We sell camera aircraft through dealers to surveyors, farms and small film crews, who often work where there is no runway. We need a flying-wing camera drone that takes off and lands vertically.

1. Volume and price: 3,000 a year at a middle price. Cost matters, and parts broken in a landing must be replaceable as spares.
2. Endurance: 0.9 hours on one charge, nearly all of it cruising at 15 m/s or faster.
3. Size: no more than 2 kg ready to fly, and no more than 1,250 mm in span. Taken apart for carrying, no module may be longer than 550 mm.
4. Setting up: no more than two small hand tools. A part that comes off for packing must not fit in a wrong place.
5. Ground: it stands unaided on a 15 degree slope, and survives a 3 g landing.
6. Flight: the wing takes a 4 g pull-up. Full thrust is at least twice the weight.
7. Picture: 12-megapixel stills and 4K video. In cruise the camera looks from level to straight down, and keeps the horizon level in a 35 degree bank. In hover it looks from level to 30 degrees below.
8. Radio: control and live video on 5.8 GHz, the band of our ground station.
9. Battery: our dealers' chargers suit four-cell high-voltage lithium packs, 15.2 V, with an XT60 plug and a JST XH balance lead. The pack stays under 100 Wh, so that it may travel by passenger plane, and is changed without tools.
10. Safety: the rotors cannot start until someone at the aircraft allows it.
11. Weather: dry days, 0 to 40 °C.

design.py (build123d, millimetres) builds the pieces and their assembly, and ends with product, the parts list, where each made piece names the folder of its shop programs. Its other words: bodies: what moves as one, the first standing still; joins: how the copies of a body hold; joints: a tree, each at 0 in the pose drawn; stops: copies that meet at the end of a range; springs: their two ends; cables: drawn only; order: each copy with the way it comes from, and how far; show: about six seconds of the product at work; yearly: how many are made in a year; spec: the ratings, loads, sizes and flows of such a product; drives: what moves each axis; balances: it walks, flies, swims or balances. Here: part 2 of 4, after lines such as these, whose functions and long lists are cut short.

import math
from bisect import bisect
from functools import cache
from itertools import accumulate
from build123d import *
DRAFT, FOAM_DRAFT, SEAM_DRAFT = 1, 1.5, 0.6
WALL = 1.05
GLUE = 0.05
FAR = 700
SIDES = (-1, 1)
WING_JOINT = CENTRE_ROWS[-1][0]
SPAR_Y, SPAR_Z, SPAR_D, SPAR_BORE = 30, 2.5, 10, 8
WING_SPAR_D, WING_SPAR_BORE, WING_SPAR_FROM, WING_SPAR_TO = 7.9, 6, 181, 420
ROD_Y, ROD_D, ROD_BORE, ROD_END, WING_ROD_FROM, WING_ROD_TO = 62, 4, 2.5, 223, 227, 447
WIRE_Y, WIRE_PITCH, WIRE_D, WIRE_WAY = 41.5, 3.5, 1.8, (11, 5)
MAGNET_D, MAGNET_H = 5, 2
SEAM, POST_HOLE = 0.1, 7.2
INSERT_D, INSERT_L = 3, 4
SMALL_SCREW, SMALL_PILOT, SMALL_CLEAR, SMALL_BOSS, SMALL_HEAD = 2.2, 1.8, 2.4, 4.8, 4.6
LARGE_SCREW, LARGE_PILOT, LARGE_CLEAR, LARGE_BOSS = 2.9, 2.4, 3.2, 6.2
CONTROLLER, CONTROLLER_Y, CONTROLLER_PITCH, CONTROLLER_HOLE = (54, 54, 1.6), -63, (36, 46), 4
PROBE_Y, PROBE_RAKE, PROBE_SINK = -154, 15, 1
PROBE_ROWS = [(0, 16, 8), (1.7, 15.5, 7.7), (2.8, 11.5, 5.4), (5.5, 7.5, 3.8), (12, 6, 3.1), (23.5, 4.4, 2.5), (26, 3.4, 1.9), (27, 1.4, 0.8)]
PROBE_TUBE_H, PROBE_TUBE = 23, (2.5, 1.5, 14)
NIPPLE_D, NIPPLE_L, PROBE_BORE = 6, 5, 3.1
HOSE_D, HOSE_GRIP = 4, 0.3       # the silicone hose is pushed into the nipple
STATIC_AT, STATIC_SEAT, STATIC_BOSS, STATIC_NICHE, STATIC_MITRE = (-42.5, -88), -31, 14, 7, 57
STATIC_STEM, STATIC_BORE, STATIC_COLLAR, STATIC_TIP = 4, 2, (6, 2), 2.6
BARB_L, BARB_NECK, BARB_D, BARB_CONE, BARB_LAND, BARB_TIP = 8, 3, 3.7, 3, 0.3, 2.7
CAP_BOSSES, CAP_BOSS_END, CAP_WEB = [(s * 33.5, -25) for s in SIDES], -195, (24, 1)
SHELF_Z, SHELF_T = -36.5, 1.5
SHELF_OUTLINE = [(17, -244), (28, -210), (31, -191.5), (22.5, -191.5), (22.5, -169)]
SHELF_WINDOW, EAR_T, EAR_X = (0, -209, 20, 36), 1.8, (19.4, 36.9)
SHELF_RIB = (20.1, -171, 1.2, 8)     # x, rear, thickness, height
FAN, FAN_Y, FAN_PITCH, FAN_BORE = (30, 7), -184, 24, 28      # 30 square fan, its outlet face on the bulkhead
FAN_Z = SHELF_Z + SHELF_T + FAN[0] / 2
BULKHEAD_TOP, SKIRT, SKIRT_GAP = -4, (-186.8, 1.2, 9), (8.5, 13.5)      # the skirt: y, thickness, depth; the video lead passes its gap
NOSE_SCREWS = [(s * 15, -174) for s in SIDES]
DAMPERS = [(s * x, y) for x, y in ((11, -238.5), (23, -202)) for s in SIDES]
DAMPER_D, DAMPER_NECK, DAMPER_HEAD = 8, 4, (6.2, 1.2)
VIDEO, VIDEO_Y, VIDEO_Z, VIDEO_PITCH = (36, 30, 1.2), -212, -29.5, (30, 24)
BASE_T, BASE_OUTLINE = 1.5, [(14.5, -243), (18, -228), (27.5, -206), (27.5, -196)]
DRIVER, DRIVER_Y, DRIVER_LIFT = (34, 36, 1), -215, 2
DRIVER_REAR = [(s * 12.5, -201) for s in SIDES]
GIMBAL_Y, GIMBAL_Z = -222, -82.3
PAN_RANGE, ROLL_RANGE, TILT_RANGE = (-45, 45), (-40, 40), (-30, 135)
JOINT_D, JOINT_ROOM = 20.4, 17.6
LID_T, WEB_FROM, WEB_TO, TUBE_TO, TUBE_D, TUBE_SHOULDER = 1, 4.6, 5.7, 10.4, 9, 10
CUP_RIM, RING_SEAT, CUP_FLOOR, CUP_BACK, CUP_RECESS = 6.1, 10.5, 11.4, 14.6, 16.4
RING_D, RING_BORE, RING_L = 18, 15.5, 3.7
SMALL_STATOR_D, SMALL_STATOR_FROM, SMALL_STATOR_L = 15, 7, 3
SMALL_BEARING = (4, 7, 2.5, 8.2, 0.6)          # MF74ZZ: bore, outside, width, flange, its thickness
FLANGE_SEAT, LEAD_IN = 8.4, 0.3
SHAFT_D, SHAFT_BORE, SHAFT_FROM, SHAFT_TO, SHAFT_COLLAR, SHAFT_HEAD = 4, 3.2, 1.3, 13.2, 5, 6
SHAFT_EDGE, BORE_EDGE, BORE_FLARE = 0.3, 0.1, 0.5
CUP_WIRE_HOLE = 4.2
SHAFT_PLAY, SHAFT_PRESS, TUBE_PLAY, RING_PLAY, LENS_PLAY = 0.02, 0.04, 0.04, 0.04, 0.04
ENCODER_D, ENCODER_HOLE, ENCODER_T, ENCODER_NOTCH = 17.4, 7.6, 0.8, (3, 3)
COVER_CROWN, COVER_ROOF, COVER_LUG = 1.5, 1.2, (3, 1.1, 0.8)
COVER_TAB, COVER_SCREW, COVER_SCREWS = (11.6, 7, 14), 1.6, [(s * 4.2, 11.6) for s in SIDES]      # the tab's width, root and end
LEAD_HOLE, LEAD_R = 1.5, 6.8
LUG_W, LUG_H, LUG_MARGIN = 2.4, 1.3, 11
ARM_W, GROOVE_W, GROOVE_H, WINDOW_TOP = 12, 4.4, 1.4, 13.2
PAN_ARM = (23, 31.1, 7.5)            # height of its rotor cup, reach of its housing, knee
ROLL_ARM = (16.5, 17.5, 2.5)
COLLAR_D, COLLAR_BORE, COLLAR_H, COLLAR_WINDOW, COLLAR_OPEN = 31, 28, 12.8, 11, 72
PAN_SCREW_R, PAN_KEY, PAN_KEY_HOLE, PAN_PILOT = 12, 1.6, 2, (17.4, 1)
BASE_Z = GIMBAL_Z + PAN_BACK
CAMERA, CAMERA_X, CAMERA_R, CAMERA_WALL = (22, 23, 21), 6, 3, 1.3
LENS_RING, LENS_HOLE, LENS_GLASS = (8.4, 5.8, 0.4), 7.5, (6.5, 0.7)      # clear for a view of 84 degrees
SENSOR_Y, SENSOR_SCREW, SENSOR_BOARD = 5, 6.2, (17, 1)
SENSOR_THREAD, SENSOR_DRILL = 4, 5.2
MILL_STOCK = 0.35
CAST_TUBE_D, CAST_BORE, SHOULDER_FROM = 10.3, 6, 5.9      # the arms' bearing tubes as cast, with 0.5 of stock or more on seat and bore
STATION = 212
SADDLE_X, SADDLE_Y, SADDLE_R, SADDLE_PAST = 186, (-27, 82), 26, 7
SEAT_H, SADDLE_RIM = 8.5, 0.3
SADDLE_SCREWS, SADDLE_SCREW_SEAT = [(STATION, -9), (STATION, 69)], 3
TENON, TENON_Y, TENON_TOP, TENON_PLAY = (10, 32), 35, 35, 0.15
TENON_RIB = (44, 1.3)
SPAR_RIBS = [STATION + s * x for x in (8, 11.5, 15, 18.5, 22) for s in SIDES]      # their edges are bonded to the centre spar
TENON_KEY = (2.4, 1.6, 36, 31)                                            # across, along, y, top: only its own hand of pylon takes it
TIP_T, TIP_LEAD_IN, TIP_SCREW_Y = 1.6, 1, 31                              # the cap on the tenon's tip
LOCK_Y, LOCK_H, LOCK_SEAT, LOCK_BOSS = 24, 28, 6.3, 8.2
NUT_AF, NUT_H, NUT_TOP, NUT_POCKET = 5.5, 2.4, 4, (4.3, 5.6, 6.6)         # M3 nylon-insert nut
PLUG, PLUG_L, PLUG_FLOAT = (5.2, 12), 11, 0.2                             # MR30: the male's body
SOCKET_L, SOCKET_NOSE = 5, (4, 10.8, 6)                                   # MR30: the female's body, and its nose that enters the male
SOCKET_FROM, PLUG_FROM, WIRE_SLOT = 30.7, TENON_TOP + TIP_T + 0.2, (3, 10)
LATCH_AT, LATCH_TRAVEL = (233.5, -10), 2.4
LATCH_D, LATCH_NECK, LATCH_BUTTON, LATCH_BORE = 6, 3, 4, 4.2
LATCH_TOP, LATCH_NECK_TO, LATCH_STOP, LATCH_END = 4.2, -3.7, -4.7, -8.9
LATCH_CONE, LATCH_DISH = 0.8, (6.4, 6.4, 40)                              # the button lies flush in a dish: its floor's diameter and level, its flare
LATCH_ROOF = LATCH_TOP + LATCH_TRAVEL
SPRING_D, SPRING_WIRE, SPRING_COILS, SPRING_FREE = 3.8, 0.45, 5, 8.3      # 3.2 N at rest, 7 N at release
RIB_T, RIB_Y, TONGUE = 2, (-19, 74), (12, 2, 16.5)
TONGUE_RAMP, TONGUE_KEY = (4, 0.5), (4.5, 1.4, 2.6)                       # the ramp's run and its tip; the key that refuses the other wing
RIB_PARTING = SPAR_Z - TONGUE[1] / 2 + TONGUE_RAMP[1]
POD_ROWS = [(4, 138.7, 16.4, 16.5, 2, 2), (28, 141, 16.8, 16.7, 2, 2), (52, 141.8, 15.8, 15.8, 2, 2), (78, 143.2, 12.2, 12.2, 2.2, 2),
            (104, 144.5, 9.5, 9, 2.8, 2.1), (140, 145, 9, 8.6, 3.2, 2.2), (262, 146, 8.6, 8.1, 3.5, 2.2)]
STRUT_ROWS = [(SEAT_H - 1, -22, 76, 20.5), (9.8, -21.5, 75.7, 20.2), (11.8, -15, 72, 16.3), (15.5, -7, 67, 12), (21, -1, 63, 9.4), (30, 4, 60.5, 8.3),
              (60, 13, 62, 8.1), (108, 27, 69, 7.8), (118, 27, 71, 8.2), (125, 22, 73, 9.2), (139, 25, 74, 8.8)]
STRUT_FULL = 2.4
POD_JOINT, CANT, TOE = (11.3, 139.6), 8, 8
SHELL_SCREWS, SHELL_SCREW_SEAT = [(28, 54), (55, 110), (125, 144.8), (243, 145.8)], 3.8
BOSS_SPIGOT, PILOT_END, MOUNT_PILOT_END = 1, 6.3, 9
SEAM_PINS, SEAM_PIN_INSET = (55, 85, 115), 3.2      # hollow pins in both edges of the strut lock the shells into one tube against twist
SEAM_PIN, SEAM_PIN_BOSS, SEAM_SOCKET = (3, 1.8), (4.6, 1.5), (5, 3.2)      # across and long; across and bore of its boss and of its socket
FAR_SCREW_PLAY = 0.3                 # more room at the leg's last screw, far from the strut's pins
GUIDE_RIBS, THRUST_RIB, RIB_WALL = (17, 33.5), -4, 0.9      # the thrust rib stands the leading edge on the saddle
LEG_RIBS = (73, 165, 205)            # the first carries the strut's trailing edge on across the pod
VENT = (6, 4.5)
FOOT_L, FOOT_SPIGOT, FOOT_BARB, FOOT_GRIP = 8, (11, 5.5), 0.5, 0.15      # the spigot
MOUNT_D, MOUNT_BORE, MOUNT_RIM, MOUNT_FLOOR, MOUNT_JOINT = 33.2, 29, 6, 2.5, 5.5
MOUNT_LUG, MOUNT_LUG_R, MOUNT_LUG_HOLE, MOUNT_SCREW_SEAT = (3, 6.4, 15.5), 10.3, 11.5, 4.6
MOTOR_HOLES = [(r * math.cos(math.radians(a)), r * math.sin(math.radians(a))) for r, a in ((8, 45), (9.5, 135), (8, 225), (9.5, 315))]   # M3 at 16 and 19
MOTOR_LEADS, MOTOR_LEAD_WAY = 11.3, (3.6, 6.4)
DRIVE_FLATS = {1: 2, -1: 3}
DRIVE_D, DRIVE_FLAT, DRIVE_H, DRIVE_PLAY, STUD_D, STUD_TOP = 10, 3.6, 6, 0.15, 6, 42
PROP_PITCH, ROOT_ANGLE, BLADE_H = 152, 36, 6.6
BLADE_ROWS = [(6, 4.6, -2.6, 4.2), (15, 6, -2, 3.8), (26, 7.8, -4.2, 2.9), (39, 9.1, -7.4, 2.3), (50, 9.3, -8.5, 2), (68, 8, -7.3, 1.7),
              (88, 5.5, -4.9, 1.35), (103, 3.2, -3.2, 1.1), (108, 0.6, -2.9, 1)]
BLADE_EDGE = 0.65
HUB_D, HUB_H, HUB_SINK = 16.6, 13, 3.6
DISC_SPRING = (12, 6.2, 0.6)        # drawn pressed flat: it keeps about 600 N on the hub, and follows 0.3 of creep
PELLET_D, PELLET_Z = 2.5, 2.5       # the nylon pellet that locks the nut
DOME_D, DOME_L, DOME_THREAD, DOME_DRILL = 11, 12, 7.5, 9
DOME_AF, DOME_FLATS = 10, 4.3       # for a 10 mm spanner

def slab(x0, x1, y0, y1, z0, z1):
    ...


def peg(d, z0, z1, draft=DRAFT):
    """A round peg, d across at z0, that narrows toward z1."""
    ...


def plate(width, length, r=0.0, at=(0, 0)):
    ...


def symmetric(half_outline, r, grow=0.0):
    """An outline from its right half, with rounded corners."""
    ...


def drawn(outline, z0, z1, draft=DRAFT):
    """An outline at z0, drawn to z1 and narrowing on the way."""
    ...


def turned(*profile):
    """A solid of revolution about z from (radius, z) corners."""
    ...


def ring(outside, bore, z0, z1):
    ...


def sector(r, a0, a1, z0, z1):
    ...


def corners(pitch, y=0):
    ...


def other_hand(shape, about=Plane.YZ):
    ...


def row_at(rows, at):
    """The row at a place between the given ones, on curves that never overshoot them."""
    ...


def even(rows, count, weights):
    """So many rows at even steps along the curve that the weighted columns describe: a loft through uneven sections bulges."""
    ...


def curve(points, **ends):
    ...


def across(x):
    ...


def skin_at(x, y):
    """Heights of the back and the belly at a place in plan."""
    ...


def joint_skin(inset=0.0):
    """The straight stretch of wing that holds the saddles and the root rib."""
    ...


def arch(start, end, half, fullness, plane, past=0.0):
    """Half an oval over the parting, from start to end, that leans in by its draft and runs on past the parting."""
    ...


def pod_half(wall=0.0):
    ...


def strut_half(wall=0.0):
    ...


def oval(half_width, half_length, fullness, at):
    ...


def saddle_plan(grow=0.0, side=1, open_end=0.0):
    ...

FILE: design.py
def bulkhead():
    """It carries the fan and, with the skirt under the shelf, parts the air that is drawn from the nose from the air that is blown aft."""
    r, flare = FAN_BORE / 2, FAN[0] * math.tan(math.radians(DRAFT))
    with BuildPart() as wall:
        add(drawn(plate(2 * SHELF_OUTLINE[-1][0] - 1, EAR_T, at=(0, FAN_Y + EAR_T / 2)), SHELF_Z + SHELF_T, BULKHEAD_TOP, SEAM_DRAFT))
        with BuildSketch(Plane.XZ.offset(-FAN_Y)):
            with BuildLine():
                Polyline((-r, FAN_Z), (-r - flare, FAN_Z + FAN[0]), (r + flare, FAN_Z + FAN[0]), (r, FAN_Z))
                ThreePointArc((r, FAN_Z), (0, FAN_Z - r), (-r, FAN_Z))
            make_face()
        extrude(amount=2 * EAR_T, both=True, mode=Mode.SUBTRACT)
    return wall.part


def nose_frame_blank():
    top = SHELF_Z + SHELF_T
    with BuildPart() as frame:
        with BuildSketch(Plane.XY.offset(SHELF_Z)):
            add(symmetric(SHELF_OUTLINE, 1.5))
            with Locations(*[(s * 32, CAP_BOSS_END + EAR_T / 2) for s in SIDES]):
                Rectangle(9.8, EAR_T)
            add(plate(*SHELF_WINDOW[2:], 4, SHELF_WINDOW[:2]), mode=Mode.SUBTRACT)
            with Locations(*DAMPERS):
                Circle(DAMPER_NECK / 2, mode=Mode.SUBTRACT)
            with Locations(*NOSE_SCREWS):
                Circle(LARGE_CLEAR / 2, mode=Mode.SUBTRACT)
        extrude(amount=SHELF_T)
        for x, z in CAP_BOSSES:
            side, y = math.copysign(1, x), CAP_BOSS_END + EAR_T / 2
            add(drawn(plate(EAR_X[1] - EAR_X[0], EAR_T, at=(side * sum(EAR_X) / 2, y)), top, z + 3.5, SEAM_DRAFT))
            rib_x, rear, thick, high = SHELF_RIB
            add(drawn(plate(thick, rear - y, at=(side * rib_x, (rear + y) / 2)), top, top + high, SEAM_DRAFT))
        add(bulkhead())
        (y, thick, deep), edge = SKIRT, SHELF_OUTLINE[-1][0] - 0.5
        for x0, x1 in ((-edge, SKIRT_GAP[0]), (SKIRT_GAP[1], edge)):
            add(drawn(plate(x1 - x0, thick, at=((x0 + x1) / 2, y)), SHELF_Z, SHELF_Z - deep, SEAM_DRAFT))
        with Locations(*corners(VIDEO_PITCH, VIDEO_Y)):
            add(peg(SMALL_BOSS, VIDEO_Z, top, -SEAM_DRAFT))
            add(peg(SMALL_PILOT, VIDEO_Z, SHELF_Z + 1, 0), mode=Mode.SUBTRACT)
    return frame.part


def cap_screw_places():
    return [Plane((x, CAP_BOSS_END + EAR_T - 0.1, z), (1, 0, 0), (0, 1, 0)).location for x, z in CAP_BOSSES]


def fan_screw_places():
    return [Plane((s * FAN_PITCH / 2, FAN_Y + EAR_T, FAN_Z - FAN_PITCH / 2), (1, 0, 0), (0, 1, 0)).location for s in SIDES]


def make_nose_frame():
    with BuildPart() as frame:
        add(nose_frame_blank())
        with Locations(*cap_screw_places()):
            Cylinder(SMALL_CLEAR / 2, 3 * EAR_T, mode=Mode.SUBTRACT)
        with Locations(*fan_screw_places()):
            Cylinder(LARGE_CLEAR / 2, 3 * EAR_T, mode=Mode.SUBTRACT)
    return frame.part


def probe_tube_place():
    """The tube looks straight ahead from the bore of the raked mast."""
    return Pos(0, 0, PROBE_TUBE_H) * Rot(90 - PROBE_RAKE, 0, 0)


def probe_mast_blank():
    with BuildPart() as mast:
        add(Solid.make_loft([oval(wide, long, 2, (0, 0, z)) for z, long, wide in even(PROBE_ROWS, 24, {1: 1})]))
        add(peg(NIPPLE_D, 0, -NIPPLE_L))
        add(peg(PROBE_BORE, -NIPPLE_L, PROBE_TUBE_H + 1.8, 0.8), mode=Mode.SUBTRACT)
        add(peg(HOSE_D - HOSE_GRIP + 0.1, -NIPPLE_L, 0), mode=Mode.SUBTRACT)
        with Locations((0, -5), (0, 5)):
            add(peg(2.6, 0, 4, 3), mode=Mode.SUBTRACT)
    return mast.part


def make_probe_mast():
    with BuildPart() as mast:
        add(probe_mast_blank())
        add(probe_tube_place() * peg(PROBE_TUBE[0] + GLUE, 0, 10, 0), mode=Mode.SUBTRACT)
    return mast.part


def make_probe_tube():
    with BuildPart() as tube:
        with BuildSketch():
            Circle(PROBE_TUBE[0] / 2)
            Circle(PROBE_TUBE[1] / 2, mode=Mode.SUBTRACT)
        extrude(amount=PROBE_TUBE[2])
    return tube.part


STATIC_MOUTH = round(skin_at(*STATIC_AT)[1] - STATIC_SEAT, 1)
STATIC_TOP = STATIC_COLLAR[1] + BARB_L


def make_static_tube():
    """Its z is counted from the collar's seat."""
    bore, stem, neck, (collar, thick), end = STATIC_BORE / 2, STATIC_STEM / 2, BARB_NECK / 2, STATIC_COLLAR, STATIC_MOUTH - STATIC_TIP
    with BuildPart() as tube:
        with BuildSketch(Plane.XZ):
            Polygon((bore, end), (stem, end), (stem, 0), (collar / 2, 0), (collar / 2, thick), (neck, thick), (neck, STATIC_TOP - BARB_CONE - BARB_LAND),
                    (BARB_D / 2, STATIC_TOP - BARB_CONE - BARB_LAND), (BARB_D / 2, STATIC_TOP - BARB_CONE), (BARB_TIP / 2, STATIC_TOP), (bore, STATIC_TOP), align=None)
        revolve(axis=Axis.Z)
        split(bisect_by=Plane(Pos(0, 0, STATIC_MOUTH) * Rot(0, STATIC_MITRE, 0)), keep=Keep.TOP)
    return tube.part


# ---------------------------------------------------------------- saddles, latches and root ribs

def foot_pad(grow, z0, z1):
    """The outline of a pylon's foot, narrowing from z0 to z1."""
    _, lead, trail, half = STRUT_ROWS[0]
    taper = abs(z1 - z0) * math.tan(math.radians(2))
    return Solid.make_loft([oval(half + g, (trail - lead) / 2 + g, STRUT_FULL, (STATION, (lead + trail) / 2, z)) for g, z in ((grow + taper, z0), (grow, z1))], ruled=True)


def along_span(y, d, x0, x1):
    return across(x0).location * Pos(y, SPAR_Z) * peg(d, 0, x1 - x0, 0)


def tenon(side, grow=0.0, base=SPAR_Z):
    return drawn(plate(TENON[0] + 2 * grow, TENON[1] + 2 * grow, 2 + grow, (STATION, TENON_Y)), base + side * SEAT_H, base + side * TENON_TOP, SEAM_DRAFT)


def tenon_half_width(h):
    return TENON[0] / 2 - (h - SEAT_H) * math.tan(math.radians(SEAM_DRAFT))


def saddle_room(side, wall):
    def level(h):
        return SPAR_Z + side * h

    with BuildPart() as room:
        add(drawn(saddle_plan(-wall - SADDLE_RIM), level(-1), level(SEAT_H - wall)))
        add(joint_skin(wall), mode=Mode.INTERSECT)
        add(foot_pad(0.6 - wall, level(-1), level(SEAT_H - wall)))
    return room.part


def saddle_ways(side):
    """What opens toward the other saddle: the tenon's two hollows, and ways for the spars, the wires and the wing's tongue."""
    def level(h):
        return SPAR_Z + side * h

    front, divider, rear, wide = TENON_Y - TENON[1] / 2 + 1.3, LOCK_Y + NUT_AF / 2, TENON_Y + TENON[1] / 2 - 1.2, TENON[0] - 2.4
    edge = LATCH_AT[1] + TONGUE[0] / 2
    return [drawn(plate(wide, rear - divider - 1.3, 0.8, (STATION, (rear + divider + 1.3) / 2)), level(SEAT_H - 2), level(SOCKET_FROM - 1.3), SEAM_DRAFT),
            drawn(plate(wide, divider - front, 0.8, (STATION, (front + divider) / 2)), level(SEAT_H - 2), level(LOCK_H - 4.7), SEAM_DRAFT),
            along_span(SPAR_Y, SPAR_D + GLUE, SADDLE_X - 1, WING_JOINT + 1), along_span(ROD_Y, ROD_D + 2 * SEAM, SADDLE_X - 1, WING_JOINT + 1),
            slab(SADDLE_X - 1, SADDLE_X + 3, WIRE_Y - WIRE_WAY[0] / 2 + 0.6, WIRE_Y + WIRE_WAY[0] / 2, level(-1), level(WIRE_WAY[1] / 2)),
            slab(WING_JOINT - 3, WING_JOINT + 1, LATCH_AT[1] - TONGUE[0] / 2 - 0.3, LATCH_AT[1] + TONGUE[0] / 2 + 0.3, level(-1), level(TONGUE[1] / 2 + 0.2)),
            *[slab(WING_JOINT - 3, WING_JOINT + 1, edge - TONGUE_KEY[1] - 0.3, edge + 0.3, level(-1), level(TONGUE_KEY[2] + 0.3))] * (side > 0)]


def saddle_recesses(side):
    """What opens away from the wing: the pockets for lock nut and socket, the cap's pilot and, below, the holes for screws and latch button."""
    def level(h):
        return SPAR_Z + side * h

    out = level(TENON_TOP + 1)
    recesses = [drawn(plate(*NUT_POCKET[:2], at=(STATION, LOCK_Y)), level(LOCK_H - NUT_POCKET[2] / 2), out, -SEAM_DRAFT),
                drawn(plate(*(size + 2 * PLUG_FLOAT for size in PLUG), at=(STATION, WIRE_Y)), level(SOCKET_FROM), out, -SEAM_DRAFT),
                drawn(plate(*WIRE_SLOT, 1, (STATION, WIRE_Y)), level(SOCKET_FROM - 1.4), level(SOCKET_FROM + 1), 0),
                Pos(STATION, TIP_SCREW_Y) * peg(SMALL_PILOT, level(SOCKET_FROM - 1.4), out, 0),
                *[drawn(plate(1.2, 5.5, at=(STATION + s * 2.9, TIP_SCREW_Y)), level(SOCKET_FROM), out, -SEAM_DRAFT) for s in SIDES]]
    if side < 0:
        d, floor, flare = LATCH_DISH
        recesses += [Pos(LATCH_AT) * peg(LATCH_BUTTON + 0.3, level(-LATCH_STOP), level(14), -SEAM_DRAFT), Pos(LATCH_AT) * peg(d, level(floor), level(floor + 4), -flare),
                     *[Pos(at) * peg(SMALL_HEAD, level(SADDLE_SCREW_SEAT), level(SEAT_H + 1), -DRAFT) for at in SADDLE_SCREWS]]
    return recesses


@cache
def saddle(side):
    """The right wing's saddle above (1) or below (-1) the spar; the pair clamps the spars and carries the pylons."""
    def level(h):
        return SPAR_Z + side * h

    roof = SEAT_H - WALL / 2 + 0.1
    with BuildPart() as inside:
        for x in SPAR_RIBS:
            add(drawn(plate(WALL + SADDLE_RIM + 0.1, SPAR_D + 3, at=(x, SPAR_Y)), level(roof), level(0), SEAM_DRAFT))
        for end in SIDES:
            add(drawn(plate(*TENON_RIB, at=(STATION, TENON_Y + end * (TENON[1] / 2 - 0.3))), level(roof), level(0), SEAM_DRAFT))
        for x in (ROD_END - 3, WING_ROD_FROM + 3):
            add(drawn(plate(WALL + SADDLE_RIM + 0.1, ROD_D + 4, at=(x, ROD_Y)), level(roof), level(0), SEAM_DRAFT))
        with Locations(LATCH_AT):
            add(peg(LATCH_D + 3.2, level(roof), level(TONGUE[1] / 2 + 0.2)))
            if side < 0:
                add(peg(LATCH_D + 6, level(roof), level(roof - 3), 30))
        with Locations(*SADDLE_SCREWS):
            add(peg(SMALL_BOSS + 0.3 if side > 0 else SMALL_HEAD + 2.8, level(roof), level(0)))
        add(saddle_room(side, WALL / 2), mode=Mode.INTERSECT)
    with BuildPart() as part:
        add(drawn(saddle_plan(), level(0), level(14)))
        add(joint_skin(), mode=Mode.INTERSECT)
        add(foot_pad(0.3, level(14), level(SEAT_H)), mode=Mode.SUBTRACT)
        add(foot_pad(0.6, level(1), level(SEAT_H)))
        add(tenon(side))
        add(drawn(plate(*TENON_KEY[:2], at=(STATION + TENON[0] / 2, TENON_KEY[2])), level(SEAT_H), level(TENON_KEY[3]), SEAM_DRAFT))
        add(saddle_room(side, WALL), mode=Mode.SUBTRACT)
        add(inside.part)
        add(saddle_ways(side), mode=Mode.SUBTRACT)
        add(saddle_recesses(side), mode=Mode.SUBTRACT)
        with Locations(LATCH_AT):
            add(peg(LATCH_D + 0.4, level(0), level(LATCH_ROOF if side > 0 else -LATCH_STOP), SEAM_DRAFT), mode=Mode.SUBTRACT)
        with Locations(*SADDLE_SCREWS):
            add(peg(SMALL_PILOT if side > 0 else SMALL_CLEAR, level(-1), level(SEAT_H - WALL - 0.4), 0), mode=Mode.SUBTRACT)
    return part.part


def lock_hole(side):
    return Plane((STATION, LOCK_Y, SPAR_Z + side * LOCK_H), z_dir=(1, 0, 0)).location * peg(3.4, -TENON[0], TENON[0], 0)


@cache
def make_saddle_upper_right():
    with BuildPart() as part:
        add(saddle(1))
        add(lock_hole(1), mode=Mode.SUBTRACT)
    return part.part


@cache
def make_saddle_lower_right():
    with BuildPart() as part:
        add(saddle(-1))
        add(lock_hole(-1), mode=Mode.SUBTRACT)
    return part.part


def make_saddle_upper_left():
    return other_hand(make_saddle_upper_right())


def make_saddle_lower_left():
    return other_hand(make_saddle_lower_right())


def socket_recess():
    return drawn(plate(*(size + 2 * PLUG_FLOAT for size in PLUG), at=(0, WIRE_Y)), TENON_TOP, SOCKET_FROM + SOCKET_L + 0.1, 0)


def make_tenon_cap():
    """It leads the pylon on, shuts the lock nut in and holds the socket's shoulder down. Its z is counted from the spar."""
    smaller, top = TENON[0] - 2 * tenon_half_width(TENON_TOP), TENON_TOP + TIP_T
    sections = [Pos(0, 0, z) * plate(TENON[0] - less, TENON[1] - less, 2 - less / 2, (0, TENON_Y)).outer_wire()
                for z, less in ((TENON_TOP, smaller), (TENON_TOP + 0.5, smaller + 0.02), (top, smaller + 2 * TIP_LEAD_IN))]
    with BuildPart() as cap:
        add(Solid.make_loft(sections, ruled=True))
        for size in ((NUT_POCKET[0] - 0.1, 1.2), (1.2, NUT_POCKET[1] - 0.1)):
            add(drawn(plate(*size, at=(0, LOCK_Y)), TENON_TOP, LOCK_H + NUT_POCKET[2] / 2))
        add(socket_recess(), mode=Mode.SUBTRACT)
        with BuildSketch(Plane.XY.offset(TENON_TOP)):
            with Locations((0, WIRE_Y)):
                Rectangle(*(size + 2 * PLUG_FLOAT for size in SOCKET_NOSE[:2]))
            with Locations((0, TIP_SCREW_Y)):
                Circle(SMALL_CLEAR / 2)
        extrude(amount=TIP_T, mode=Mode.SUBTRACT)
    return cap.part


def rib_holes():
    return [along_span(y, d + GLUE, WING_JOINT - 1, WING_JOINT + RIB_T + 1) for y, d in ((SPAR_Y, WING_SPAR_D), (ROD_Y, ROD_D))]


def make_root_rib_right():
    """The ramp at its tongue's tip lifts the latch as the wing is pushed home."""
    tip, (run, _), (key_long, key_wide, key_high) = WING_JOINT - TONGUE[2], TONGUE_RAMP, TONGUE_KEY
    with BuildPart() as rib:
        for side in SIDES:
            add(drawn(plate(RIB_T, RIB_Y[1] - RIB_Y[0], at=(WING_JOINT + RIB_T / 2, sum(RIB_Y) / 2)), RIB_PARTING, SPAR_Z + side * 12, SEAM_DRAFT))
        add(joint_skin(), mode=Mode.INTERSECT)
        with BuildSketch(Plane.XY.offset(SPAR_Z)) as tongue:
            with Locations((WING_JOINT + 1, LATCH_AT[1])):
                Rectangle(TONGUE[2] + 1, TONGUE[0], align=(Align.MAX, Align.CENTER))
            chamfer(tongue.vertices().group_by(Axis.X)[0], 1.5)
            with Locations(LATCH_AT):
                Circle(LATCH_D / 2 + 0.15, mode=Mode.SUBTRACT)
                Rectangle(TONGUE[2], LATCH_NECK + 0.4, align=(Align.MAX, Align.CENTER), mode=Mode.SUBTRACT)
        extrude(amount=TONGUE[1] / 2, both=True)
        with BuildSketch(Plane.XZ.offset(-LATCH_AT[1])):
            Polygon((tip, RIB_PARTING), (tip + run, SPAR_Z + TONGUE[1] / 2), (tip, SPAR_Z + TONGUE[1] / 2), align=None)
        extrude(amount=TONGUE[0], both=True, mode=Mode.SUBTRACT)
        edge = LATCH_AT[1] + TONGUE[0] / 2
        add(slab(WING_JOINT - key_long, WING_JOINT + 1, edge - key_wide, edge, SPAR_Z, SPAR_Z + key_high))
        add(rib_holes(), mode=Mode.SUBTRACT)
    return rib.part


def make_root_rib_left():
    return other_hand(make_root_rib_right())


def make_wing_latch():
    """Its collar stands in the keyhole of the wing's tongue; pushed up by its button, or by the tongue's ramp under its cone, its neck lets the tongue pass."""
    r, neck, button, collar, edge = LATCH_D / 2, LATCH_NECK / 2, LATCH_BUTTON / 2, -TONGUE[1] / 2, 0.3
    with BuildPart() as latch:
        with BuildSketch(Plane.XZ):
            Polygon((0, LATCH_END), (button - edge, LATCH_END), (button, LATCH_END + edge), (button, LATCH_STOP), (r, LATCH_STOP), (r, LATCH_NECK_TO),
                    (neck, LATCH_NECK_TO), (neck, collar), (r, collar + LATCH_CONE), (r, LATCH_TOP - edge), (r - edge, LATCH_TOP), (LATCH_BORE / 2, LATCH_TOP),
                    (LATCH_BORE / 2, 0), (0, 0), align=None)
        revolve(axis=Axis.Z)
    return latch.part


def make_latch_spring():
    """The coil's envelope."""
    with BuildPart() as spring:
        add(ring(SPRING_D, SPRING_D - 2 * SPRING_WIRE, 0, LATCH_ROOF))
    return spring.part


# ---------------------------------------------------------------- pylons

PYLON_AXES = Plane.YZ.location
POD_FRONT = Pos(0, *POD_JOINT) * Rot(90 + CANT, 0, 0)


def motor_seat(hand):
    """The motor's base in its pylon: canted toward the wing by the pod, and outward by the mount."""
    return POD_FRONT * Rot(0, 0, 90 - 90 * hand) * Rot(0, TOE, 0) * Pos(0, 0, MOUNT_JOINT)


def mount_lugs():
    return [drawn(plate(*MOUNT_LUG[:2], at=(0, s * MOUNT_LUG_R)), -MOUNT_FLOOR + 0.1, -MOUNT_LUG[2], SEAM_DRAFT) for s in SIDES]


def mount_screws():
    """Where the two screws through the mount's lugs cross the pod, as (aft, away from the wing)."""
    spots = [(motor_seat(1) * Pos(0, s * MOUNT_LUG_R, -MOUNT_LUG_HOLE)).position for s in SIDES]
    return [(p.Y, p.Z) for p in spots]

def mount_blank():
    with BuildPart() as mount:
        add(peg(MOUNT_D, -MOUNT_JOINT - 3, MOUNT_RIM))
        fillet(mount.edges().sort_by(Axis.Z)[-1], 0.8)
        add(Pos(0, 0, -MOUNT_JOINT) * Rot(0, -TOE, 0) * slab(-30, 30, -30, 30, -30, 0), mode=Mode.SUBTRACT)
        add(peg(MOUNT_BORE, 0, MOUNT_RIM + 1, -DRAFT), mode=Mode.SUBTRACT)
        add(peg(MOUNT_BORE + 0.6, -MOUNT_FLOOR, -MOUNT_JOINT - 4, -DRAFT), mode=Mode.SUBTRACT)
        add(mount_lugs())
        with BuildSketch():
            Circle(4.5)
            with Locations(*MOTOR_HOLES):
                Circle(1.7)
            with Locations((MOTOR_LEADS, 0), (-MOTOR_LEADS, 0)):
                RectangleRounded(*MOTOR_LEAD_WAY, 1.2)
        extrude(amount=-MOUNT_FLOOR, mode=Mode.SUBTRACT)
    return mount.part


def mount_hole_place(side):
    return Pos(0, side * MOUNT_LUG_R, -MOUNT_LUG_HOLE) * Rot(0, 90 - TOE, 0)


def make_motor_mount():
    with BuildPart() as mount:
        add(mount_blank())
        with Locations(*[mount_hole_place(s) for s in SIDES]):
            Cylinder(SMALL_CLEAR / 2, 6, mode=Mode.SUBTRACT)
    return mount.part


def pod_vent():
    """The air inlet at the pod's front, on the side toward the wing."""
    return PYLON_AXES.inverse() * POD_FRONT * slab(-VENT[0] / 2, VENT[0] / 2, -MOUNT_D / 2 - 2, -MOUNT_D / 2 + 2.5, -VENT[1], 3)


def foot_spigot(smaller=0.0, longer=0.0):
    """The end of a leg, with the barb that its foot snaps over."""
    r, long = FOOT_SPIGOT[0] / 2 - smaller, FOOT_SPIGOT[1]
    return turned((0, -0.5), (r, -0.5), (r, long - 3), (r + FOOT_BARB, long - 2.5), (r + FOOT_BARB, long - 1.5), (r, long + longer), (0, long + longer))


@cache
def shell_blank():
    """Half a pylon with its pod and leg, its ribs and the spigot for the foot."""
    end, middle = POD_ROWS[-1][:2]
    spigot = across(end).location * Pos(middle, -0.15)
    plug_to = PLUG_FROM + PLUG_L
    with BuildPart() as strut_ribs:
        # two ribs guide the tenon, two cradle the plug, and the last stands behind it
        for y in (*GUIDE_RIBS, PLUG_FROM + 3, plug_to - 3.5, plug_to + RIB_WALL / 2 - GLUE):
            add(drawn(plate(110, RIB_WALL - 0.1, at=(TENON_Y, y)), 0, 20, -SEAM_DRAFT))
        sole = SEAT_H + 0.2
        add(drawn(plate(RIB_WALL + 0.1, GUIDE_RIBS[0] - sole, at=(THRUST_RIB, (GUIDE_RIBS[0] + sole) / 2)), 0, 20, -SEAM_DRAFT))
        add(strut_half(WALL / 2), mode=Mode.INTERSECT)
        add(PYLON_AXES.inverse() * Pos(-STATION, 0, 0) * tenon(1, TENON_PLAY, 0), mode=Mode.SUBTRACT)
        for (wide, long), to in (([size + 2 * GLUE for size in PLUG], plug_to), (WIRE_SLOT, plug_to + 2)):
            add(slab(WIRE_Y - long / 2, WIRE_Y + long / 2, PLUG_FROM, to, -1, wide / 2), mode=Mode.SUBTRACT)
    with BuildPart() as leg_ribs:
        for x in LEG_RIBS:
            add(drawn(plate(RIB_WALL - 0.1, 40, at=(x, middle)), 0, 20, -SEAM_DRAFT))
        add(pod_half(WALL / 2), mode=Mode.INTERSECT)
    with BuildPart() as shell:
        add(pod_half())
        add(strut_half())
        add(spigot * foot_spigot())
        add(slab(-FAR, FAR, -FAR, FAR, -FAR, 0), mode=Mode.SUBTRACT)
        add(Pos(0, SEAT_H, 0) * Rot(-SEAM_DRAFT, 0, 0) * slab(-FAR, FAR, -20, 0, -50, 50), mode=Mode.SUBTRACT)
        add(PYLON_AXES.inverse() * POD_FRONT * slab(-30, 30, -21, 30, 0, 30), mode=Mode.SUBTRACT)
        add(pod_half(WALL), mode=Mode.SUBTRACT)
        add(strut_half(WALL), mode=Mode.SUBTRACT)
        add(spigot * peg(FOOT_SPIGOT[0] - 2 * WALL, -2 * WALL, FOOT_SPIGOT[1] - WALL, 0), mode=Mode.SUBTRACT)
        add(pod_vent(), mode=Mode.SUBTRACT)
        add(strut_ribs.part)
        add(leg_ribs.part)
    return shell.part


def shell_recesses(outboard):
    """The holes in a shell's outside: for the lock screw's head, or for the heads of the screws that close the pylon."""
    if outboard:
        return [Pos(LOCK_Y, LOCK_H) * peg(6.1, LOCK_SEAT, 12, -DRAFT)]
    return [Pos(at) * peg(SMALL_HEAD, seat, 20, -SEAM_DRAFT) for places, seat in ((SHELL_SCREWS, SHELL_SCREW_SEAT), (mount_screws(), MOUNT_SCREW_SEAT)) for at in places]


def seam_bosses(outboard):
    """The outboard shell's pins or the inboard shell's sockets, joined to the strut's leading and trailing edges."""
    (pin, long), (d, bore) = SEAM_PIN, SEAM_PIN_BOSS if outboard else SEAM_SOCKET
    bosses = []
    for y, lead, trail, half in (row_at(STRUT_ROWS, y) for y in SEAM_PINS):
        for at in ((lead + SEAM_PIN_INSET, y), (trail - SEAM_PIN_INSET, y)):
            with BuildPart() as boss:
                add(Pos(at) * peg(d, 0, half, -SEAM_DRAFT))
                add(strut_half(WALL / 2), mode=Mode.INTERSECT)
                if outboard:
                    add(Pos(at) * peg(pin, 0, -long, SEAM_DRAFT))
                add(Pos(at) * peg(bore, -long if outboard else 0, half, SEAM_DRAFT), mode=Mode.SUBTRACT)
            bosses.append(boss.part)
    return bosses


@cache
def pylon_shell(outboard):
    """The outboard shell takes the screws' threads, the lock screw and the tenon's key, the inboard shell their heads."""
    lugs = [PYLON_AXES.inverse() * motor_seat(1 if outboard else -1) * lug for lug in mount_lugs()]
    d = SMALL_BOSS if outboard else SMALL_HEAD + 2.1
    bosses = seam_bosses(outboard)
    for places, body in ((SHELL_SCREWS[:2], strut_half), (SHELL_SCREWS[2:], pod_half), (mount_screws(), pod_half)):
        for at in places:
            with BuildPart() as post:
                add(Pos(at) * peg(d, 0, 20, -SEAM_DRAFT))
                add(body(WALL / 2), mode=Mode.INTERSECT)
                if at not in SHELL_SCREWS:
                    # these two bosses end on the slanted faces of the mount's lugs
                    side = min(lugs, key=lambda lug: abs(lug.center().Y - at[1])).faces().sort_by(Axis.Z)[-1]
                    split(bisect_by=Plane(side), keep=Keep.TOP)
            bosses.append(post.part)
    if outboard:
        with BuildPart() as post:
            add(Pos(LOCK_Y, LOCK_H) * peg(LOCK_BOSS, tenon_half_width(LOCK_H - LOCK_BOSS / 2) + 0.02, 20, -DRAFT))
            add(strut_half(WALL / 2), mode=Mode.INTERSECT)
        bosses.append(post.part)
    with BuildPart() as shell:
        add(shell_blank())
        add(bosses)
        if outboard:
            with Locations(*SHELL_SCREWS):
                add(peg(SMALL_BOSS - 0.4, 0, -BOSS_SPIGOT, 0))
            for places, end in ((SHELL_SCREWS, PILOT_END), (mount_screws(), MOUNT_PILOT_END)):
                with Locations(*places):
                    add(peg(SMALL_PILOT, -BOSS_SPIGOT - 1, end, 0), mode=Mode.SUBTRACT)
            with Locations((LOCK_Y, LOCK_H)):
                add(peg(3.4, 0, LOCK_SEAT + 1, 0), mode=Mode.SUBTRACT)
            proud, wide, y, _ = TENON_KEY
            add(slab(y - wide / 2 - 0.4, y + wide / 2 + 0.4, GUIDE_RIBS[0] - 1, GUIDE_RIBS[0] + 1, 0, (TENON[0] + proud) / 2 + 0.3), mode=Mode.SUBTRACT)
        else:
            with Locations(*SHELL_SCREWS):
                add(peg(SMALL_BOSS - 0.2, -1, BOSS_SPIGOT + 0.1, 0), mode=Mode.SUBTRACT)
            with Locations(*SHELL_SCREWS, *mount_screws()):
                add(peg(SMALL_CLEAR, -1, MOUNT_SCREW_SEAT + 1, 0), mode=Mode.SUBTRACT)
            with Locations(SHELL_SCREWS[-1]):
                for bore, end in ((SMALL_BOSS - 0.2, BOSS_SPIGOT + 0.1), (SMALL_CLEAR, SHELL_SCREW_SEAT + 1)):
                    add(peg(bore + FAR_SCREW_PLAY, -1, end, 0), mode=Mode.SUBTRACT)
        add(shell_recesses(outboard), mode=Mode.SUBTRACT)
    return shell.part


# Pylon A stands upper right and lower left, pylon B upper left and lower right.
def make_outer_shell_a():
    return pylon_shell(True)


def make_inner_shell_a():
    return other_hand(pylon_shell(False), Plane.XY)


def make_outer_shell_b():
    return other_hand(pylon_shell(True), Plane.XY)


def make_inner_shell_b():
    return pylon_shell(False)


def make_leg_foot():
    _, _, high, wide, outer, inner = POD_ROWS[-1]
    with BuildPart() as foot:
        sections = []
        for z, smaller in ((0, 0), (FOOT_L / 2, 0.12), (FOOT_L - 0.8, 0.25), (FOOT_L, 1)):
            half = arch(-high + smaller, high - smaller, wide - smaller, (inner, outer), Plane.XY.offset(z)).edges().filter_by(GeomType.BSPLINE)[0]
            sections.append(Wire([half, half.mirror(Plane.XZ)]))
        add(Solid.make_loft(sections, ruled=True))
        add(foot_spigot(FOOT_GRIP, 0.2), mode=Mode.SUBTRACT)
    return foot.part


# ---------------------------------------------------------------- propellers

def blade_slope(r):
    return min(PROP_PITCH / (2 * math.pi * r), math.tan(math.radians(ROOT_ANGLE)))


def blade_rows():
    return even(BLADE_ROWS, 22, {1: 2})


def blade_section(r, lead, trail, thick):
    back, face = [], []
    for k in range(8):
        u = (1 - math.cos(0.8 * math.pi * k / 7)) / (1 - math.cos(0.8 * math.pi))
        y = lead + u * (trail - lead)
        chord, body = BLADE_H + y * blade_slope(r), (thick - BLADE_EDGE) * 2.6 * math.sqrt(u) * max(1 - u, 0)
        edge = BLADE_EDGE / 2 * u ** 0.2
        back.append((r, y, chord + 0.8 * body + edge))
        face.append((r, y, chord - 0.2 * body - edge))
    return Wire([curve(back[::-1] + face[1:]), Edge.make_line(face[-1], back[-1])])


def drive_seat(hand, grow=0.0):
    """The section of a bell's drive boss or, grown by its play, of the hub's socket."""
    with BuildSketch() as section:
        Circle(DRIVE_D / 2 + grow)
        with PolarLocations(DRIVE_FLAT + grow, DRIVE_FLATS[hand]):
            Rectangle(DRIVE_D, DRIVE_D, align=(Align.MIN, Align.CENTER), mode=Mode.SUBTRACT)
    return section.face()


def propeller_blank(hand):
    """Anticlockwise blades on the hub of that hand."""
    with BuildPart() as propeller:
        add(peg(HUB_D, 0, HUB_H, SEAM_DRAFT))
        fillet(propeller.edges().sort_by(Axis.Z)[-1], 0.8)
        with PolarLocations(0, 2):
            add(Solid.make_loft([blade_section(*row) for row in blade_rows()]))
        add(peg(DISC_SPRING[0] + 0.2, HUB_H - HUB_SINK, HUB_H + 1, -DRAFT), mode=Mode.SUBTRACT)
        add(peg(STUD_D + 0.2, 0, HUB_H, 0), mode=Mode.SUBTRACT)
        extrude(drive_seat(hand, DRIVE_PLAY), amount=DRIVE_H + 0.3, taper=SEAM_DRAFT, mode=Mode.SUBTRACT)
    return propeller.part


def make_propeller_ccw():
    return propeller_blank(1)


def make_propeller_cw():
    return other_hand(propeller_blank(-1), Plane.XZ)


PELLET_AXES = Pos(0, 0, PELLET_Z) * Rot(0, 90, 0)


def make_propeller_nut():
    r, point = DOME_D / 2, (STUD_D - 1) / 2 / math.tan(math.radians(59))
    with BuildPart() as nut:
        with BuildSketch(Plane.XZ):
            with BuildLine():
                Polyline((0, DOME_L), (0, DOME_DRILL + point), (STUD_D / 2 - 0.5, DOME_DRILL), (STUD_D / 2 - 0.5, DOME_THREAD), (STUD_D / 2, DOME_THREAD),
                         (STUD_D / 2, 0), (r - 0.3, 0), (r, 0.3), (r, DOME_L - r))
                RadiusArc((r, DOME_L - r), (0, DOME_L), -r)
            make_face()
        revolve(axis=Axis.Z)
        for side in SIDES:
            add(slab(-DOME_D, DOME_D, side * DOME_AF / 2, side * DOME_D, DOME_FLATS, DOME_L), mode=Mode.SUBTRACT)
        add(PELLET_AXES * peg(PELLET_D, 0, DOME_D, 0), mode=Mode.SUBTRACT)
    return nut.part


# ---------------------------------------------------------------- gimbal

def housing_place(arm):
    """The joint that an arm carries: its z points to the gimbal's centre and its y along the arm."""
    return Plane((0, arm[1], 0), (1, 0, 0), (0, -1, 0)).location


def cup_place(arm):
    """The joint that carries an arm."""
    return Plane((0, 0, arm[0] + CUP_BACK), (-1, 0, 0), (0, 0, -1)).location


def stop_notch(stop):
    return sector(JOINT_D, stop[0] - LUG_MARGIN, stop[1] + LUG_MARGIN, CUP_RIM - 1, WEB_TO + LUG_H + 0.3)


def rotor_cup(stop=None):
    """The cup for a magnet ring as cast. The housing's lug runs in the notch of its rim."""
    with BuildPart() as cup:
        add(peg(JOINT_D, CUP_RIM, CUP_BACK + 0.5, 0))
        add(peg(RING_D - 2 * MILL_STOCK, CUP_RIM, RING_SEAT - MILL_STOCK, 3), mode=Mode.SUBTRACT)
        add(peg(CUP_RECESS - 2 * MILL_STOCK, CUP_RIM, CUP_FLOOR - MILL_STOCK, 3), mode=Mode.SUBTRACT)
        if stop:
            add(stop_notch(stop), mode=Mode.SUBTRACT)
    return cup.part


def bore_with_lead_in(d, mouth, floor):
    way = math.copysign(1, floor - mouth)
    return turned((0, mouth - way * 0.1), (d / 2 + LEAD_IN + 0.1, mouth - way * 0.1), (d / 2, mouth + way * LEAD_IN), (d / 2, floor), (0, floor))


def cup_cuts():
    return [bore_with_lead_in(RING_D + RING_PLAY, CUP_RIM, RING_SEAT), peg(CUP_RECESS, CUP_RIM, CUP_FLOOR, 0), bore_with_lead_in(SHAFT_HEAD, CUP_FLOOR, SHAFT_TO),
            peg(CUP_WIRE_HOLE, CUP_RIM, CUP_BACK + 2, 0)]


def housing_cuts():
    seat = WEB_FROM + SMALL_BEARING[4]
    return [bore_with_lead_in(SMALL_BEARING[1], seat, TUBE_TO + 1), peg(FLANGE_SEAT, WEB_FROM - 1, seat, 0), Pos(0, LEAD_R) * peg(LEAD_HOLE, WEB_FROM - 1, WEB_TO + 0.2, 0)]


def tube_mouth():
    """The lead-in for the front bearing."""
    r, deep = SMALL_BEARING[1] / 2 + LEAD_IN, 1
    return turned((0, TUBE_TO - deep), (r - deep, TUBE_TO - deep), (r, TUBE_TO), (0, TUBE_TO))


def stator_tube():
    """The stator stops on its shoulder."""
    r, shoulder = (TUBE_D - TUBE_PLAY) / 2, TUBE_SHOULDER / 2
    return turned((0, WEB_TO), (shoulder, WEB_TO), (shoulder, SMALL_STATOR_FROM), (r, SMALL_STATOR_FROM), (r, TUBE_TO - LEAD_IN), (r - LEAD_IN, TUBE_TO), (0, TUBE_TO))


def cover_tab():
    wide, root, end = COVER_TAB
    return plate(wide, end - root, 1.2, (0, (root + end) / 2))


def arm_groove(arm, lowest=JOINT_D / 2 + 0.4):
    """The way for the wires along the arm's inner side."""
    high, reach, knee = arm
    inner, top, front = reach - WEB_TO + GROOVE_H, high + GROOVE_H, -JOINT_D
    rise = (inner - front) * math.tan(math.radians(SEAM_DRAFT))
    with BuildPart() as groove:
        with BuildSketch(Plane.YZ):
            Polygon((front, lowest), (inner, lowest), (inner, top - knee - 0.8), (inner - knee - 0.8, top), (front, top + rise), align=None)
        extrude(amount=GROOVE_W, both=True)
        with BuildSketch():
            Polygon((-GROOVE_W / 2 - rise, front), (GROOVE_W / 2 + rise, front), (GROOVE_W / 2, inner + 1), (-GROOVE_W / 2, inner + 1), align=None)
        extrude(amount=2 * high, both=True, mode=Mode.INTERSECT)
    return groove.part


def arm_window():
    return drawn(plate(GROOVE_W + 0.4, WINDOW_TOP - JOINT_ROOM / 2 + 1, at=(0, (WINDOW_TOP + JOINT_ROOM / 2 - 1) / 2)), 0, WEB_FROM, 2)


def arm_casting(arm, stop=None):
    """An arm from the rotor cup of one joint to the housing of the next."""
    high, reach, knee = arm
    under, over = high + 0.3, high + CUP_BACK - CUP_FLOOR
    inner, outer = reach - WEB_TO + 0.2, reach - LID_T - 0.1
    with BuildPart() as cup:
        add(cup_place(arm) * rotor_cup(stop))
        for side in SIDES:
            add(Pos(0, 0, high) * Rot(0, -side * DRAFT, 0) * slab(0, side * JOINT_D, -JOINT_D, JOINT_D, -2, 0), mode=Mode.SUBTRACT)
    with BuildPart() as casting:
        with BuildSketch(Plane.YZ) as profile:
            Polygon((JOINT_D / 2 - 1.9, under), (inner - knee, under), (inner, under - knee), (inner, 7), (outer, 7), (outer, over - knee - 2.2),
                    (outer - knee - 2.2, over), (JOINT_D / 2 - 1.9, over), align=None)
            fillet([v for v in profile.vertices() if v.X > JOINT_D / 2 and v.Y > 8], 1.5)
        extrude(amount=ARM_W / 2, both=True, taper=DRAFT)
        add(cup.part)
        with Locations(housing_place(arm)):
            add(peg(JOINT_D, LID_T, WEB_TO, 0))
            add(drawn(cover_tab(), LID_T, LID_T + 0.5, 0))
            add(peg(CAST_TUBE_D, WEB_TO, TUBE_TO + MILL_STOCK, 1.5))
            add(slab(-LUG_W / 2, LUG_W / 2, RING_D / 2 + 0.2, JOINT_D / 2 - 0.1, WEB_TO, WEB_TO + LUG_H))
            add(peg(JOINT_ROOM, WEB_FROM, 0, -2), mode=Mode.SUBTRACT)
            add(peg(CAST_BORE, WEB_FROM, TUBE_TO + MILL_STOCK, 2), mode=Mode.SUBTRACT)
            add(arm_window(), mode=Mode.SUBTRACT)
        add(arm_groove(arm), mode=Mode.SUBTRACT)
    return casting.part


def gimbal_arm(arm, stop=None):
    """The stator's seat and the bearings' bore are cut together, so that the air gap is even."""
    stock = peg(CAST_TUBE_D + 1, SHOULDER_FROM, TUBE_TO + 1, 0) - stator_tube()
    with BuildPart() as part:
        add(arm_casting(arm, stop))
        with Locations(cup_place(arm)):
            add(cup_cuts(), mode=Mode.SUBTRACT)
        with Locations(housing_place(arm)):
            add([stock, tube_mouth(), *housing_cuts()], mode=Mode.SUBTRACT)
            with Locations(*COVER_SCREWS):
                add(peg(COVER_SCREW, 0, WEB_TO, 0), mode=Mode.SUBTRACT)
    return part.part


def make_pan_arm():
    return gimbal_arm(PAN_ARM)


def make_roll_arm():
    return gimbal_arm(ROLL_ARM, ROLL_RANGE)


def make_pan_housing():
    """Its collar closes the chin, and the ends of the collar's window stop the pan arm."""
    r, edge = COLLAR_D / 2, 0.5
    with BuildPart() as housing:
        with BuildSketch(Plane.XZ):
            Polygon((JOINT_ROOM / 2 + LEAD_IN, 0), (r - edge, 0), (r, edge), (r, COLLAR_H - edge), (r - edge, COLLAR_H), (COLLAR_BORE / 2, COLLAR_H), (COLLAR_BORE / 2, WEB_TO),
                    (0, WEB_TO), (0, WEB_FROM), (JOINT_ROOM / 2, WEB_FROM), (JOINT_ROOM / 2, LEAD_IN), align=None)
        revolve(axis=Axis.Z)
        add(stator_tube())
        add(tube_mouth(), mode=Mode.SUBTRACT)
        with Locations((0, -PAN_SCREW_R)):
            add(peg(PAN_KEY_HOLE, -1, WEB_TO + 1, 0), mode=Mode.SUBTRACT)
        add(sector(COLLAR_D, 90 - COLLAR_OPEN, 90 + COLLAR_OPEN, COLLAR_WINDOW, COLLAR_H + 1), mode=Mode.SUBTRACT)
        add(housing_cuts(), mode=Mode.SUBTRACT)
        with Locations((-PAN_SCREW_R, 0), (PAN_SCREW_R, 0)):
            add(peg(2, -1, WEB_TO + 1, 0), mode=Mode.SUBTRACT)
    return housing.part


def make_gimbal_shaft():
    """Both mouths of its bore are broken for the wires, which fill 30% of it."""
    r, tight, bore, collar = (SHAFT_D - SHAFT_PLAY) / 2, (SHAFT_HEAD + SHAFT_PRESS) / 2, SHAFT_BORE / 2, TUBE_TO + SMALL_BEARING[4]
    with BuildPart() as shaft:
        with BuildSketch(Plane.XZ):
            Polygon((bore + BORE_EDGE, SHAFT_FROM), (r - BORE_EDGE, SHAFT_FROM), (r, SHAFT_FROM + SHAFT_EDGE), (r, collar), (SHAFT_COLLAR / 2, collar), (SHAFT_COLLAR / 2, CUP_FLOOR),
                    (tight, CUP_FLOOR), (tight, SHAFT_TO - SHAFT_EDGE), (tight - SHAFT_EDGE, SHAFT_TO), (bore + BORE_FLARE, SHAFT_TO), (bore, SHAFT_TO - BORE_FLARE),
                    (bore, SHAFT_FROM + BORE_EDGE), align=None)
        revolve(axis=Axis.Z)
    return shaft.part


def make_joint_cover():
    """It is screwed on once the joint is wired, and comes off again for service."""
    roof, (lug, thick, deep) = COVER_ROOF - COVER_CROWN, COVER_LUG
    with BuildPart() as cover:
        add(peg(JOINT_D, LID_T, -COVER_CROWN))
        fillet(cover.edges().sort_by(Axis.Z)[0], COVER_ROOF)
        add(drawn(cover_tab(), LID_T, 0))
        add(peg(JOINT_ROOM, LID_T, roof), mode=Mode.SUBTRACT)
        with BuildSketch(Plane.XY.offset(roof)):
            with PolarLocations(JOINT_ROOM / 2, 3, 180, 270):
                Rectangle(2 * thick, lug)
            Circle(JOINT_ROOM / 2 + 0.02, mode=Mode.INTERSECT)
        extrude(amount=LID_T + deep - roof)
        with Locations(*COVER_SCREWS):
            add(peg(COVER_SCREW + 0.2, 0, LID_T, 0), mode=Mode.SUBTRACT)
    return cover.part


def make_encoder_board():
    with BuildPart() as board:
        with BuildSketch():
            Circle(ENCODER_D / 2)
            Circle(ENCODER_HOLE / 2, mode=Mode.SUBTRACT)
            with Locations((0, ENCODER_D / 2)):
                SlotOverall(2 * ENCODER_NOTCH[1], ENCODER_NOTCH[0], rotation=90, mode=Mode.SUBTRACT)
        extrude(amount=ENCODER_T)
    return board.part


ROLL_AXES = Plane((0, 0, 0), (0, 0, -1), (0, 1, 0)).location
TILT_JOINT, TILT_STOP = ROLL_AXES * housing_place(ROLL_ARM), [90 - a for a in TILT_RANGE[::-1]]
CAMERA_AXES = Plane((CAMERA_X, 0, 0), (-1, 0, 0), (0, 1, 0)).location      # z runs aft along the lens axis
CAMERA_FRONT, CAMERA_REAR = -(CAMERA[1] + LID_T) / 2, (CAMERA[1] - LID_T) / 2
SENSOR_SCREWS = [(-SENSOR_SCREW, SENSOR_SCREW), (SENSOR_SCREW, -SENSOR_SCREW)]


def camera_room():
    return plate(CAMERA[0] - 2 * CAMERA_WALL, CAMERA[2] - 2 * CAMERA_WALL, CAMERA_R - CAMERA_WALL)


def camera_casting():
    floor = CAMERA_FRONT + CAMERA_WALL
    with BuildPart() as box:
        for end in (CAMERA_FRONT, CAMERA_REAR):
            add(drawn(plate(CAMERA[0], CAMERA[2], CAMERA_R), 0, end))
        fillet(box.edges().group_by(Axis.Z)[0], 0.8)
    with BuildPart() as room:
        add(drawn(camera_room(), CAMERA_REAR + 0.1, floor))
        for x, y in SENSOR_SCREWS:
            add(drawn(plate(8, 8, 2, (x + math.copysign(2, x), y + math.copysign(2, y))), SENSOR_Y, floor - 1, -DRAFT), mode=Mode.SUBTRACT)
        add(peg(LENS_HOLE + GLUE, CAMERA_FRONT - 1, floor + 1, 0))
    with BuildPart() as casting:
        add(CAMERA_AXES * box.part)
        add(TILT_JOINT * rotor_cup(TILT_STOP))
        add(CAMERA_AXES * room.part, mode=Mode.SUBTRACT)
    return casting.part


def make_camera_body():
    with BuildPart() as body:
        add(camera_casting())
        with Locations(TILT_JOINT):
            add(cup_cuts(), mode=Mode.SUBTRACT)
        with Locations(*[CAMERA_AXES * Pos(at) for at in SENSOR_SCREWS]):
            add(peg(1.6, SENSOR_Y + 1, SENSOR_Y - SENSOR_THREAD, 0), mode=Mode.SUBTRACT)
            add(peg(1.25, SENSOR_Y, SENSOR_Y - SENSOR_DRILL, 0), mode=Mode.SUBTRACT)
    return body.part


def make_camera_back():
    smaller = 2 * CAMERA_REAR * math.tan(math.radians(DRAFT))
    with BuildPart() as back:
        add(drawn(plate(CAMERA[0] - smaller, CAMERA[2] - smaller, CAMERA_R - smaller / 2), 0, LID_T, 10))
        with BuildSketch() as lip:
            add(camera_room())
            offset(amount=-2 * GLUE)
            add(plate(CAMERA[0] - 2 * CAMERA_WALL - 2.4, CAMERA[2] - 2 * CAMERA_WALL - 2.4, 0.5), mode=Mode.SUBTRACT)
        extrude(amount=-1.5)
    return back.part


def make_lens_ring():
    (outside, bore, proud), seat = LENS_RING, (LENS_GLASS[0] + LENS_PLAY) / 2
    with BuildPart() as bezel:
        with BuildSketch(Plane.XZ):
            Polygon((bore / 2, 0), (bore / 2 + proud, -proud), (outside / 2, -proud), (outside / 2, 0), (LENS_HOLE / 2, 0), (LENS_HOLE / 2, CAMERA_WALL),
                    (seat, CAMERA_WALL), (seat, CAMERA_WALL - LENS_GLASS[1]), (bore / 2, CAMERA_WALL - LENS_GLASS[1]), align=None)
        revolve(axis=Axis.Z)
    return bezel.part


PAN_SCREWS = [(s * PAN_SCREW_R, GIMBAL_Y) for s in SIDES]
DRIVER_Z = BASE_Z + BASE_T + DRIVER_LIFT


def make_gimbal_base():
    with BuildPart() as base:
        with BuildSketch(Plane.XY.offset(BASE_Z)):
            add(symmetric(BASE_OUTLINE, 3))
            with Locations(*DAMPERS):
                Circle(DAMPER_NECK / 2, mode=Mode.SUBTRACT)
        extrude(amount=BASE_T)
        # a pilot centres the pan housing, and a pin lets it on one way only
        (pilot, deep), under = PAN_PILOT, BASE_Z - PAN_PILOT[1]
        with Locations((0, GIMBAL_Y)):
            add(turned((pilot / 2 - 1.2, BASE_Z), (pilot / 2 - 1.2, under), (pilot / 2 - LEAD_IN, under), (pilot / 2, under + LEAD_IN), (pilot / 2, BASE_Z)))
        with Locations((0, GIMBAL_Y - PAN_SCREW_R)):
            add(peg(PAN_KEY, BASE_Z, under - deep))
        add(drawn(plate(8, 21, 3, (0, GIMBAL_Y + 5.5)), under, BASE_Z + BASE_T, 0), mode=Mode.SUBTRACT)
        with Locations(*PAN_SCREWS, *DRIVER_REAR):
            add(peg(SMALL_BOSS, DRIVER_Z, BASE_Z + BASE_T, -DRAFT))
        with Locations(*PAN_SCREWS):
            add(peg(SMALL_CLEAR, BASE_Z - 1, DRIVER_Z, 0), mode=Mode.SUBTRACT)
        with Locations(*DRIVER_REAR):
            add(peg(SMALL_BOSS, BASE_Z, BASE_Z - 2.2))
            add(peg(SMALL_PILOT, BASE_Z - 3, DRIVER_Z, 0), mode=Mode.SUBTRACT)
    return base.part


def circuit_board(size, holes, d, r=2.0):
    with BuildPart() as board:
        with BuildSketch():
            RectangleRounded(size[0], size[1], r)
            with Locations(*holes):
                Circle(d / 2, mode=Mode.SUBTRACT)
        extrude(amount=size[2])
    return board.part


DRIVER_HOLES = [(x, y - DRIVER_Y) for x, y in PAN_SCREWS + DRIVER_REAR]


def make_gimbal_driver():
    return circuit_board(DRIVER, DRIVER_HOLES, SMALL_CLEAR)


def make_flight_controller():
    return circuit_board(CONTROLLER, corners(CONTROLLER_PITCH), CONTROLLER_HOLE, 3)


# ---------------------------------------------------------------- bought parts

def revolved(*profile):
    with BuildPart() as part:
        with BuildSketch(Plane.XZ):
            Polygon(*profile, align=None)
        revolve(axis=Axis.Z)
    return part.part


def sleeve(outside, bore, z0, z1):
    return revolved((bore / 2, z0), (outside / 2, z0), (outside / 2, z1), (bore / 2, z1))


def screw(d, length, head, high, point, recess="cross"):
    with BuildPart() as part:
        add(revolved((0, -length), (d / 2 - point[0], -length), (d / 2, point[1] - length), (d / 2, 0), (head / 2, 0), (head / 2, 0.4 * high), (head / 3.2, high), (0, high)))
        with BuildSketch(Plane.XY.offset(high)):
            if recess == "hexagon":
                RegularPolygon(d / 3, 6, major_radius=False)
            else:
                with PolarLocations(0, 2, angular_range=180):
                    Rectangle(head / 2, d / 5)
        extrude(amount=-0.6 * high, mode=Mode.SUBTRACT)
    return part.part


def make_shell_screw():
    return screw(SMALL_SCREW, 9.5, 4.2, 1.8, (0.9, 1.76))


def make_long_screw():
    return screw(SMALL_SCREW, 13, 4.2, 1.8, (0.9, 1.76))


def make_board_screw():
    return screw(SMALL_SCREW, 6.5, 4.2, 1.8, (0.9, 1.76))


def make_frame_screw():
    return screw(LARGE_SCREW, 9.5, 5.5, 2.4, (1.15, 2.3))


def make_motor_screw():
    return screw(3, 6, 5.7, 1.65, (0.35, 0.35), "hexagon")


def make_lock_screw():
    return screw(3, 10, 5.7, 1.65, (0.35, 0.35), "hexagon")


def make_machine_screw():
    return screw(2, 8, 4, 1.6, (0.25, 0.25))


def make_sensor_screw():
    return screw(1.6, 4, 3.2, 1.3, (0.2, 0.2))


def make_lock_nut():
    with BuildPart() as nut:
        with BuildSketch():
            RegularPolygon(NUT_AF / 2, 6, major_radius=False)
            Circle(1.5, mode=Mode.SUBTRACT)
        extrude(amount=NUT_H)
        add(revolved((1.5, NUT_H), (2.6, NUT_H), (2.2, NUT_TOP), (1.5, NUT_TOP)))
    return nut.part


def make_insert():
    return sleeve(INSERT_D, 2, -INSERT_L, 0)


def make_magnet():
    return sleeve(MAGNET_D, 0, 0, MAGNET_H)


def make_centre_spar():
    return sleeve(SPAR_D, SPAR_BORE, 0, 2 * WING_JOINT - 1)


def make_centre_rod():
    return sleeve(ROD_D, ROD_BORE, 0, 2 * ROD_END)


def pointed(d, bore, length):
    return revolved((bore / 2, 0), (d / 2 - 0.5, 0), (d / 2, 1), (d / 2, length), (bore / 2, length))


def make_wing_spar():
    return pointed(WING_SPAR_D, WING_SPAR_BORE, WING_SPAR_TO - WING_SPAR_FROM)


def make_wing_rod():
    return pointed(ROD_D, ROD_BORE, WING_ROD_TO - WING_ROD_FROM)
